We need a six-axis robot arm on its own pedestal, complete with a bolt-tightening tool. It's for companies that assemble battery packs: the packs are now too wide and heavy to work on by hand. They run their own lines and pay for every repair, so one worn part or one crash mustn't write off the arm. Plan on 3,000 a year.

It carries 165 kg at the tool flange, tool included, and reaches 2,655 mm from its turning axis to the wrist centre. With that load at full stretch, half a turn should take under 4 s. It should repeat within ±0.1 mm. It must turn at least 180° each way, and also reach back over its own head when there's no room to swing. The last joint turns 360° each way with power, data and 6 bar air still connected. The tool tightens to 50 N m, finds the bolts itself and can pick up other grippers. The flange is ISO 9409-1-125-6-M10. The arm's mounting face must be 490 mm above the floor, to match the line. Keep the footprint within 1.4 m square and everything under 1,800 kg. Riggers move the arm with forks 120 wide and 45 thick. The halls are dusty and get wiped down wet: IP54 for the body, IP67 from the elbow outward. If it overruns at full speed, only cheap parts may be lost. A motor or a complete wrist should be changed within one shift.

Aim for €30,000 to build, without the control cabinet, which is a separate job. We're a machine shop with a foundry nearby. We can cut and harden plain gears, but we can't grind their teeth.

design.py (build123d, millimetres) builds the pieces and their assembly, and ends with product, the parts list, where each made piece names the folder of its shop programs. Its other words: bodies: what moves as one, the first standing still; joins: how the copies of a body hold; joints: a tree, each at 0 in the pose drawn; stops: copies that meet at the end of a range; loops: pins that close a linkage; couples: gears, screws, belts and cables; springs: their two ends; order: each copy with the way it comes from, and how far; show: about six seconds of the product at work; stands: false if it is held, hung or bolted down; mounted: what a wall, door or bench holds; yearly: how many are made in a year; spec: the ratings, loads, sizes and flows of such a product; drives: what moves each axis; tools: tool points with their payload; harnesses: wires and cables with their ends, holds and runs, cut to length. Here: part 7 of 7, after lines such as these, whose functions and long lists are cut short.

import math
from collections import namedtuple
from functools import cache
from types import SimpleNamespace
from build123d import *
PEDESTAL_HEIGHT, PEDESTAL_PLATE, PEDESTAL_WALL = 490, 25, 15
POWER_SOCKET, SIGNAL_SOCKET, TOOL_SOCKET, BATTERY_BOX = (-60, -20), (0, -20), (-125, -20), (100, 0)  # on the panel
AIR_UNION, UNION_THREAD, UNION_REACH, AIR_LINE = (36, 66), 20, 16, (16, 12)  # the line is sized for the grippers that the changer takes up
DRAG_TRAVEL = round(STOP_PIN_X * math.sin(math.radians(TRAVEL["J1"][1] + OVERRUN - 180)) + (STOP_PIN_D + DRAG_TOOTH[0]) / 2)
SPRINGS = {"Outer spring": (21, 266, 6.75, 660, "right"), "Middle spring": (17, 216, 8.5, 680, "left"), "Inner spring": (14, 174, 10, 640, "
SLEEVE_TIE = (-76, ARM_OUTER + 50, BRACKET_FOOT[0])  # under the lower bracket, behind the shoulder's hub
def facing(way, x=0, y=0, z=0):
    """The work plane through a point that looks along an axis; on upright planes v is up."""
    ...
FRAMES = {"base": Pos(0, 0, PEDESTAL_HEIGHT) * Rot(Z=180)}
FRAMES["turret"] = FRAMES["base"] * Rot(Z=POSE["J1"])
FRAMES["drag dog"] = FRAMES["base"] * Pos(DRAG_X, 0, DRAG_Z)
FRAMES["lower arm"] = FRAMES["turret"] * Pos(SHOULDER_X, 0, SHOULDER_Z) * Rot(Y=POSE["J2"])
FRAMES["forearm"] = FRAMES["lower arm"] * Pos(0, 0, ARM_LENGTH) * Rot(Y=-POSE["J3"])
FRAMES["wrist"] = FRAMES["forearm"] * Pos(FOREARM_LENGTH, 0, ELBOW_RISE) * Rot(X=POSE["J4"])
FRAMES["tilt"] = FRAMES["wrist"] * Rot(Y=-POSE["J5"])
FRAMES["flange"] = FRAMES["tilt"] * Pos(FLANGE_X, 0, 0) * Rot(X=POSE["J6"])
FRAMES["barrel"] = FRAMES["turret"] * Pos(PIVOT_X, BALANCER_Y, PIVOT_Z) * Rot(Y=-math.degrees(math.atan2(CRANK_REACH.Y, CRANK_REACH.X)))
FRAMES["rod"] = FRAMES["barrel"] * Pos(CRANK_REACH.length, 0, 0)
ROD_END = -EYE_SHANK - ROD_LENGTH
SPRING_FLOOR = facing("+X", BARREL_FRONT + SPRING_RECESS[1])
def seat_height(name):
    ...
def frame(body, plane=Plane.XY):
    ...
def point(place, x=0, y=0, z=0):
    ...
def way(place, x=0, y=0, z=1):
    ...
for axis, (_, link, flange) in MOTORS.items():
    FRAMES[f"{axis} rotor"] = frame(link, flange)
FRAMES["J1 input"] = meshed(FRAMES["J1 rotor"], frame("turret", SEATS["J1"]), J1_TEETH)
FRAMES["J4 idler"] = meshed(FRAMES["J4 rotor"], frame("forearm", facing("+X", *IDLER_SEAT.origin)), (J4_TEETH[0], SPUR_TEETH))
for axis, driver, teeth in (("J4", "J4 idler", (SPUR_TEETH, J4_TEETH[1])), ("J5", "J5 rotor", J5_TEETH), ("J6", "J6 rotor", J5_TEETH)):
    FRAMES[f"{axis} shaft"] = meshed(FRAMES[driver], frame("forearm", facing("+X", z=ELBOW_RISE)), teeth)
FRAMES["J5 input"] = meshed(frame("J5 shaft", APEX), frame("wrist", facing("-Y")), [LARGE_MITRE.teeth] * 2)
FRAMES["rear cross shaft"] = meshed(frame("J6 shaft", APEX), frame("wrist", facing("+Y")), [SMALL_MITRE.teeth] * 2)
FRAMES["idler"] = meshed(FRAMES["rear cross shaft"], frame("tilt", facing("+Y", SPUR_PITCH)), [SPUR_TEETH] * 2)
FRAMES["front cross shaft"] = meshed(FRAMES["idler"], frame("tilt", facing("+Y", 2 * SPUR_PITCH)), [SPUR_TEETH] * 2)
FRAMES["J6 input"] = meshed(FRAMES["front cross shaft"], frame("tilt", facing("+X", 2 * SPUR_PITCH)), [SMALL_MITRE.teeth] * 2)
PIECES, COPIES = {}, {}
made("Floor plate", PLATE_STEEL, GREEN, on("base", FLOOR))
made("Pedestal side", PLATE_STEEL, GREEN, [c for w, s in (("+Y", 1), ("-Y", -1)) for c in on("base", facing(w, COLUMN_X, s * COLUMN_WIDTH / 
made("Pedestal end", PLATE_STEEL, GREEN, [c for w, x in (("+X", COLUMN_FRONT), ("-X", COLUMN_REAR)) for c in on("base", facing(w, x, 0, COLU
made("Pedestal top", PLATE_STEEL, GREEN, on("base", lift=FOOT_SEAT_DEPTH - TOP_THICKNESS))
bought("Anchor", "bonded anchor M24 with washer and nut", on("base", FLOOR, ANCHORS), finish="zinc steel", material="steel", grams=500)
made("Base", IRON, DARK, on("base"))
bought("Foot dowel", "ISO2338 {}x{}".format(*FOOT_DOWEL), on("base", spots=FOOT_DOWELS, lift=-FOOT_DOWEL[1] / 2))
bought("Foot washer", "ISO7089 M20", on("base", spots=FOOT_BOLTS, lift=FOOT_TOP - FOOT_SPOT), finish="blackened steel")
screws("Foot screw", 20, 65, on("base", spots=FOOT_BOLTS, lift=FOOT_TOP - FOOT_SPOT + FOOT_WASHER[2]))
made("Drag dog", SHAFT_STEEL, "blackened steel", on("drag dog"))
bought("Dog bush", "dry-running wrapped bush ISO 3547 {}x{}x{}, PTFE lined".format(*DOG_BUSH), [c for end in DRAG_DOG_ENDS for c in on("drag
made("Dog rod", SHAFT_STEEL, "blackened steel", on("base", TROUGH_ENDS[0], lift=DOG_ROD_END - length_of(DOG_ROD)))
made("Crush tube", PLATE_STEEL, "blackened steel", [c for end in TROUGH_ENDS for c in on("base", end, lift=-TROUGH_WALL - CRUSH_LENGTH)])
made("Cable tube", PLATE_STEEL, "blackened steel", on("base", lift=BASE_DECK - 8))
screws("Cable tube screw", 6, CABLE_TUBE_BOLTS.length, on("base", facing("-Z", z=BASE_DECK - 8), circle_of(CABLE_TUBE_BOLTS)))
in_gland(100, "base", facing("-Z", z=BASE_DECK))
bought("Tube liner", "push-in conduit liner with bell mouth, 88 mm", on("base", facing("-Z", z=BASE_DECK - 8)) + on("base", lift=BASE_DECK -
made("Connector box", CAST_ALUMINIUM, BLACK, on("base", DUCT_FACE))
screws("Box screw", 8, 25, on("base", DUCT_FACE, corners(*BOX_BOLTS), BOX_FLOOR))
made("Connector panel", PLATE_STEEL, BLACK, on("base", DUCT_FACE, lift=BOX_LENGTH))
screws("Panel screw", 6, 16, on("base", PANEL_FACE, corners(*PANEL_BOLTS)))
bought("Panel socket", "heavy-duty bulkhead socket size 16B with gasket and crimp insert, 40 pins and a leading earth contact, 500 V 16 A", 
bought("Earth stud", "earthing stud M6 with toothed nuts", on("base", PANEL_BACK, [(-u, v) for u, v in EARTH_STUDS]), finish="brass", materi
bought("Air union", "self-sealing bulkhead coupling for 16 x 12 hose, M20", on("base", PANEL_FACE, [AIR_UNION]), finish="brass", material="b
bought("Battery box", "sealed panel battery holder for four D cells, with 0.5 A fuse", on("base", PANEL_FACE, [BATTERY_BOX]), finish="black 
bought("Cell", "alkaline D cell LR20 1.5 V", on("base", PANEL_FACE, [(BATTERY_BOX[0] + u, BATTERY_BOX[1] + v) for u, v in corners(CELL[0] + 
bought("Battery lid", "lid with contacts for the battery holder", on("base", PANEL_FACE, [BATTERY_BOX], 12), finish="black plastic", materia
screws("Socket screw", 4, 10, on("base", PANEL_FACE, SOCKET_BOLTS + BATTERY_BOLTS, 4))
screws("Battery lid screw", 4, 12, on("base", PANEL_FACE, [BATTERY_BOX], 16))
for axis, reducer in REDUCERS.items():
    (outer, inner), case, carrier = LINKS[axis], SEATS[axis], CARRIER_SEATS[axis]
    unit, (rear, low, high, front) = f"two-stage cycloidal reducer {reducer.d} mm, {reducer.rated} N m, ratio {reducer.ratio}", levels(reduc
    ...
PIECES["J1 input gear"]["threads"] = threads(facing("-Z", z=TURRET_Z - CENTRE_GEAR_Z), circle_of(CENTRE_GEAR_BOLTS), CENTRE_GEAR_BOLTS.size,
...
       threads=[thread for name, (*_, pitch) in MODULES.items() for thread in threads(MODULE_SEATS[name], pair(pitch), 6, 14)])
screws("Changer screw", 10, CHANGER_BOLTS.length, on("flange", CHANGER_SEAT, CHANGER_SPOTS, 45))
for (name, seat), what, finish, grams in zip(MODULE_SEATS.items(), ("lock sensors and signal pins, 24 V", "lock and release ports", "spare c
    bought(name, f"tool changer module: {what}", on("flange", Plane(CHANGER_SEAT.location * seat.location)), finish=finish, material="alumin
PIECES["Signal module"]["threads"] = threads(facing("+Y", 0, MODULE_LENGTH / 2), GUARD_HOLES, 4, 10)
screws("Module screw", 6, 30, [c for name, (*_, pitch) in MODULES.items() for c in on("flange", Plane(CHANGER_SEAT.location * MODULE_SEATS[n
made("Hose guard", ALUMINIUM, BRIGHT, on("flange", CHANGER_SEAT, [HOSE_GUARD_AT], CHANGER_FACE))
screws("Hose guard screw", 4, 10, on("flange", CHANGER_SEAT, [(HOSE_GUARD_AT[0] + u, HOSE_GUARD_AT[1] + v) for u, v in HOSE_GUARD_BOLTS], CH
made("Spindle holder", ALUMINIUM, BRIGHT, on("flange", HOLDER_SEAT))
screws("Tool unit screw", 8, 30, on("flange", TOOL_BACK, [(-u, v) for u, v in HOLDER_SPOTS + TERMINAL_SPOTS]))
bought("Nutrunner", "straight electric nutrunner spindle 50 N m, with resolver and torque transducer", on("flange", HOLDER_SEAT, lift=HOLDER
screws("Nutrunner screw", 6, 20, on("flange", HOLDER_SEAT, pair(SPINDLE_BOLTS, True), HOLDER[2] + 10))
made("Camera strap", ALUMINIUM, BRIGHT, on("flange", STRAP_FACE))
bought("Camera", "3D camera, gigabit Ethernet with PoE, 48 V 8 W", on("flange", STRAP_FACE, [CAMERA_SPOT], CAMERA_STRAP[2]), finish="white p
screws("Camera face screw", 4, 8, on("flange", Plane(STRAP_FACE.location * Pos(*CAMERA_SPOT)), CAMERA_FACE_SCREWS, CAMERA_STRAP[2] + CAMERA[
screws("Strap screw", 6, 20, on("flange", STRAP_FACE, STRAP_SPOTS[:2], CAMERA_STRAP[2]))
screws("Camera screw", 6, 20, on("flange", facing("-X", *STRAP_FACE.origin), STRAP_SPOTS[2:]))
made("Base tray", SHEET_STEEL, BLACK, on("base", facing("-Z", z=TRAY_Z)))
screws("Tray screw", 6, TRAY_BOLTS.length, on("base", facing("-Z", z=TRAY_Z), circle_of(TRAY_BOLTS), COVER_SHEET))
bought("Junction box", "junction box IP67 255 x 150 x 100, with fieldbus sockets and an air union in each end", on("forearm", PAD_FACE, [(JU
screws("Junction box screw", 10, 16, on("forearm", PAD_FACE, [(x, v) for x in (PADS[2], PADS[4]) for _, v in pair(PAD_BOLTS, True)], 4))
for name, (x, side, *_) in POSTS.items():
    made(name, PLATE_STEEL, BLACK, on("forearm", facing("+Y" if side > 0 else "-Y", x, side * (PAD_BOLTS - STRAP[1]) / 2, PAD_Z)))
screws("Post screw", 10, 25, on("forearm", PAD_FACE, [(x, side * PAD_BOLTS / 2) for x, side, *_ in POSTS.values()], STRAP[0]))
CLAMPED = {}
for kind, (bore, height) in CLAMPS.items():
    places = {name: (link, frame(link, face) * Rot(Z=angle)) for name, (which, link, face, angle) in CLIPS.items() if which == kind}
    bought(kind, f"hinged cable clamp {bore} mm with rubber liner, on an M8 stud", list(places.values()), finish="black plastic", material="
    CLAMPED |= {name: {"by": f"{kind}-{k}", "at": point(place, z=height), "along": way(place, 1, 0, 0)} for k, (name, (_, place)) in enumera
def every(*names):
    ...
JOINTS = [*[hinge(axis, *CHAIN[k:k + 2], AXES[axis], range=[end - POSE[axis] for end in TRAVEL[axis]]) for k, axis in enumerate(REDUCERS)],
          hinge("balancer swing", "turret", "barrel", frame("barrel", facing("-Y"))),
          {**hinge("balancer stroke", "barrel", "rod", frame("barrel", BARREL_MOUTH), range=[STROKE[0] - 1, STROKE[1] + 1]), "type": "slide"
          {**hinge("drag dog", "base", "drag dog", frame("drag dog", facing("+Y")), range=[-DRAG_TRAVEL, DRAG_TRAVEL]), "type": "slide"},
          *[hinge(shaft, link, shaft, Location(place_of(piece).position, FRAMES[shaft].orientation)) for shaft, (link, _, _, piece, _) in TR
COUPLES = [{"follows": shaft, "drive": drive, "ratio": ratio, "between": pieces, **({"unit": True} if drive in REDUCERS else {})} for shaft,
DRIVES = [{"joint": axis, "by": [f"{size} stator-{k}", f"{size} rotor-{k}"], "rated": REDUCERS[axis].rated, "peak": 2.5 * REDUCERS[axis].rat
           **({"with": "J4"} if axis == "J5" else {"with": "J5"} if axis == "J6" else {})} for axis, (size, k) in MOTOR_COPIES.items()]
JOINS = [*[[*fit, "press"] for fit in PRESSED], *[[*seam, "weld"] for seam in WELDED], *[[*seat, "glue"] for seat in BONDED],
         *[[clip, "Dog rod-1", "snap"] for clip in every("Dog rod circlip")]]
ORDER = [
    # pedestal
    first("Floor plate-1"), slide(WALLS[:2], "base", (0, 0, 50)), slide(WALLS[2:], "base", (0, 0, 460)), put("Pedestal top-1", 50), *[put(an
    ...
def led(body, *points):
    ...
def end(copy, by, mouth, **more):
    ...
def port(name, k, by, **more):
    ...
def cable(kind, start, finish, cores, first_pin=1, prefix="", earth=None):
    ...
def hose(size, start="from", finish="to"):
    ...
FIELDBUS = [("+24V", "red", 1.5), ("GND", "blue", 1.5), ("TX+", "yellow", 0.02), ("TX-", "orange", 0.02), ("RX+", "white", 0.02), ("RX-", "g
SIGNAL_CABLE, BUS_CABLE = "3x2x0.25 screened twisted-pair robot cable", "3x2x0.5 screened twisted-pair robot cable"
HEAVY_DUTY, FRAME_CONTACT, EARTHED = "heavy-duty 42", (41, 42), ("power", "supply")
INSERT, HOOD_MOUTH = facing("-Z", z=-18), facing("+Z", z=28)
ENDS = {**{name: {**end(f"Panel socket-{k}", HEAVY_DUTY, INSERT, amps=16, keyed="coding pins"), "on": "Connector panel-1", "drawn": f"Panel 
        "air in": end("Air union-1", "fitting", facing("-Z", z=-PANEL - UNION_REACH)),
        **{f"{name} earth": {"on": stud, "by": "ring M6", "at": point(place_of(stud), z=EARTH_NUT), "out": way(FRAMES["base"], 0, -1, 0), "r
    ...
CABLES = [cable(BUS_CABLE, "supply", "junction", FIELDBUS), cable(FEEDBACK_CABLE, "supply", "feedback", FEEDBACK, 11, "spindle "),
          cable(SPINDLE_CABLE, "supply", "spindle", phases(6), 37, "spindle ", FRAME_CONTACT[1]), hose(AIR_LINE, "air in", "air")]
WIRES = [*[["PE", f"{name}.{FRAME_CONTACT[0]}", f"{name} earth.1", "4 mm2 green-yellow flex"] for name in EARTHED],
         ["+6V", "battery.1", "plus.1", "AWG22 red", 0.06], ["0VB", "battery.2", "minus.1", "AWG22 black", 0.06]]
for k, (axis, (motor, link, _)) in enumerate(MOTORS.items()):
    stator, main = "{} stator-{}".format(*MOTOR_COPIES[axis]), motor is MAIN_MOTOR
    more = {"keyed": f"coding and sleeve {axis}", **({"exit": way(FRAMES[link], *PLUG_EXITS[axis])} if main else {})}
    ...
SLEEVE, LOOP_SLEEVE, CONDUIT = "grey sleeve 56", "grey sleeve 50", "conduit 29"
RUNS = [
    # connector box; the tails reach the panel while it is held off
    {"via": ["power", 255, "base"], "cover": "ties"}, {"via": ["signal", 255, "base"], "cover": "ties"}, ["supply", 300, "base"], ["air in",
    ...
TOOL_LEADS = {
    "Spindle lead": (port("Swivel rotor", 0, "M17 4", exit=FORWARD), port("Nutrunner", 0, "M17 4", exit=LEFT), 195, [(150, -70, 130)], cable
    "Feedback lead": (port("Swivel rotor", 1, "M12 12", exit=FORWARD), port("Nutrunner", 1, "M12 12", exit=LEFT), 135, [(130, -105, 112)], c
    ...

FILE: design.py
HARNESSES = [
    {"name": "Arm", "after": "Box screw-1", "ends": ENDS, "runs": RUNS, "wires": WIRES, "cables": CABLES,
     "holds": {**{name: hold for name, hold in CLAMPED.items() if name not in ("nose", "stay sleeve")},
               "strap": {"tie": "Lower bracket-1", "at": point(FRAMES["lower arm"], *SLEEVE_TIE), "along": way(FRAMES["lower arm"], 0.36, -0.1, 1)},
               "cells": {"at": point(FRAMES["base"], -430, -10, 140), "along": way(FRAMES["base"], 0, 1, 0)}}},
    {"name": "Wrist loop", "holds": {**{name: CLAMPED[name] for name in ("nose", "stay sleeve")}, "fork": {"at": point(FRAMES["forearm"], 690, 32, 398), "along": way(FRAMES["forearm"], 1, 0, 0.15)}},
     "ends": {"box": port("Junction box", 2, "M12 8"), "box air": port("Junction box", 3, "fitting"), "swivel": port("Swivel ring", 2, "M12 8"), "swivel air": port("Swivel ring", 3, "fitting")},
     "runs": [["box", 72, "fork"], ["box air", 111, "fork"], {"via": ["fork", 252, *led("forearm", (790, 30, 410)), "nose"], "cover": CONDUIT},
              {"via": ["nose", 1320, *led("forearm", (1018, 190, 305), (1060, 300, 187), (1140, 370, 33), (1250, 340, -20)), "stay sleeve"], "cover": LOOP_SLEEVE},
              ["stay sleeve", 250, *led("tilt", (60, 140, -14)), "swivel"], ["stay sleeve", 280, *led("tilt", (60, 128, -20)), "swivel air"]],
     "cables": [cable(BUS_CABLE, "box", "swivel", FIELDBUS), hose(AIR_LINE, "box air", "swivel air")]},
    *[{"name": name, "ends": {"from": start, "to": finish}, "runs": [["from", length, *led("flange", *points), "to"]], "cables": [lead]} for name, (start, finish, length, points, lead) in TOOL_LEADS.items()],
    *[{"name": f"{name} lead", "ends": {"plug": end(f"Panel socket-{k}", HEAVY_DUTY, HOOD_MOUTH, amps=16, row=[0, 0, 1], keyed="coding pins"),
                                        "cabinet": {"by": "open", "at": point(FRAMES["base"], -1000, y, d / 2 - PEDESTAL_HEIGHT + 1), "out": way(FRAMES["base"], 1, 0, 0)}},
       "runs": [["plug", 845, *led("base", (-720, y, 20), (-740, y, -250), (-830, y, -450)), "cabinet"]],
       "cables": [{"kind": "ready-made robot cable", "d": d, "from": "plug", "to": "cabinet", "amps": amps}]}
      for k, (name, y, d, amps) in enumerate((("Power", -POWER_SOCKET[0], 26, 14), ("Signal", -SIGNAL_SOCKET[0], 16, 1.2), ("Tool", -TOOL_SOCKET[0], 20, 6)), 1)],
    {"name": "Air lead", "ends": {"union": end("Air union-1", "fitting", facing("+Z", z=UNION_REACH)),
                                  "main": {"by": "open", "at": point(FRAMES["base"], -1000, -60, AIR_LINE[0] / 2 + 1 - PEDESTAL_HEIGHT), "out": way(FRAMES["base"], 1, 0, 0)}},
     "runs": [["union", 980, *led("base", (-640, -50, 110), (-690, -60, -200), (-800, -60, -450)), "main"]], "cables": [hose(AIR_LINE, "union", "main")]},
]

# ================================================================ product
PEDESTAL_KG, TOOLING_KG = 460, 55  # first estimates, with 1090 kg for the arm alone; the modelled pieces come to about 1736 kg in all, with the springs as wire

product = {
    "name": "Six-axis pedestal robot, 165 kg",
    "yearly": 3000,
    "pieces": PIECES,
    "bodies": {body: [f"{name}-{k}" for name, copies in COPIES.items() for k, (owner, _) in enumerate(copies, 1) if owner == body] for body in FRAMES},
    "joins": JOINS,
    "joints": JOINTS,
    "loops": [{"between": ["rod", "lower arm"], "at": point(FRAMES["rod"]), "axis": way(FRAMES["rod"], 0, 1, 0)}],
    "couples": COUPLES,
    "stops": [{"joint": "drag dog", "at": side * DRAG_TRAVEL, "between": ["Drag dog-1", tube]} for side, tube in zip((1, -1), every("Crush tube"))],
    "springs": [{"copy": f"{name}-1", "from": ["rod", point(FRAMES["rod"], ROD_END + seat_height(name))], "to": ["barrel", point(frame("barrel", SPRING_FLOOR), z=-seat_height(name))]} for name in SPRINGS],
    "drives": DRIVES,
    "tools": [{"on": "Tool flange-1", "at": point(FRAMES["flange"]), "payload_kg": 165}],
    "harnesses": HARNESSES,
    "order": ORDER,
    "show": [{"move": {"J1": 22, "J2": 22, "J3": 8, "J4": 44, "J5": 4.5, "J6": -36}, "seconds": 1.4},
             {"move": {"J2": 32, "J3": 10, "J5": 12.5}, "seconds": 0.7},
             {"move": {"J2": 22, "J3": 8, "J5": 4.5}, "seconds": 0.6},
             {"move": {"J1": 100, "J2": -40, "J3": 0, "J4": 134, "J5": -70, "J6": -56}, "seconds": 1.8},
             {"move": {"J1": 0, "J2": 0, "J3": 0, "J4": 0, "J5": 0, "J6": 0}, "seconds": 1.8}],
    "stands": False,
    "mounted": every("Floor plate", "Anchor"),
    "spec": {"grams": 1000 * (1090 + PEDESTAL_KG + TOOLING_KG)},
}
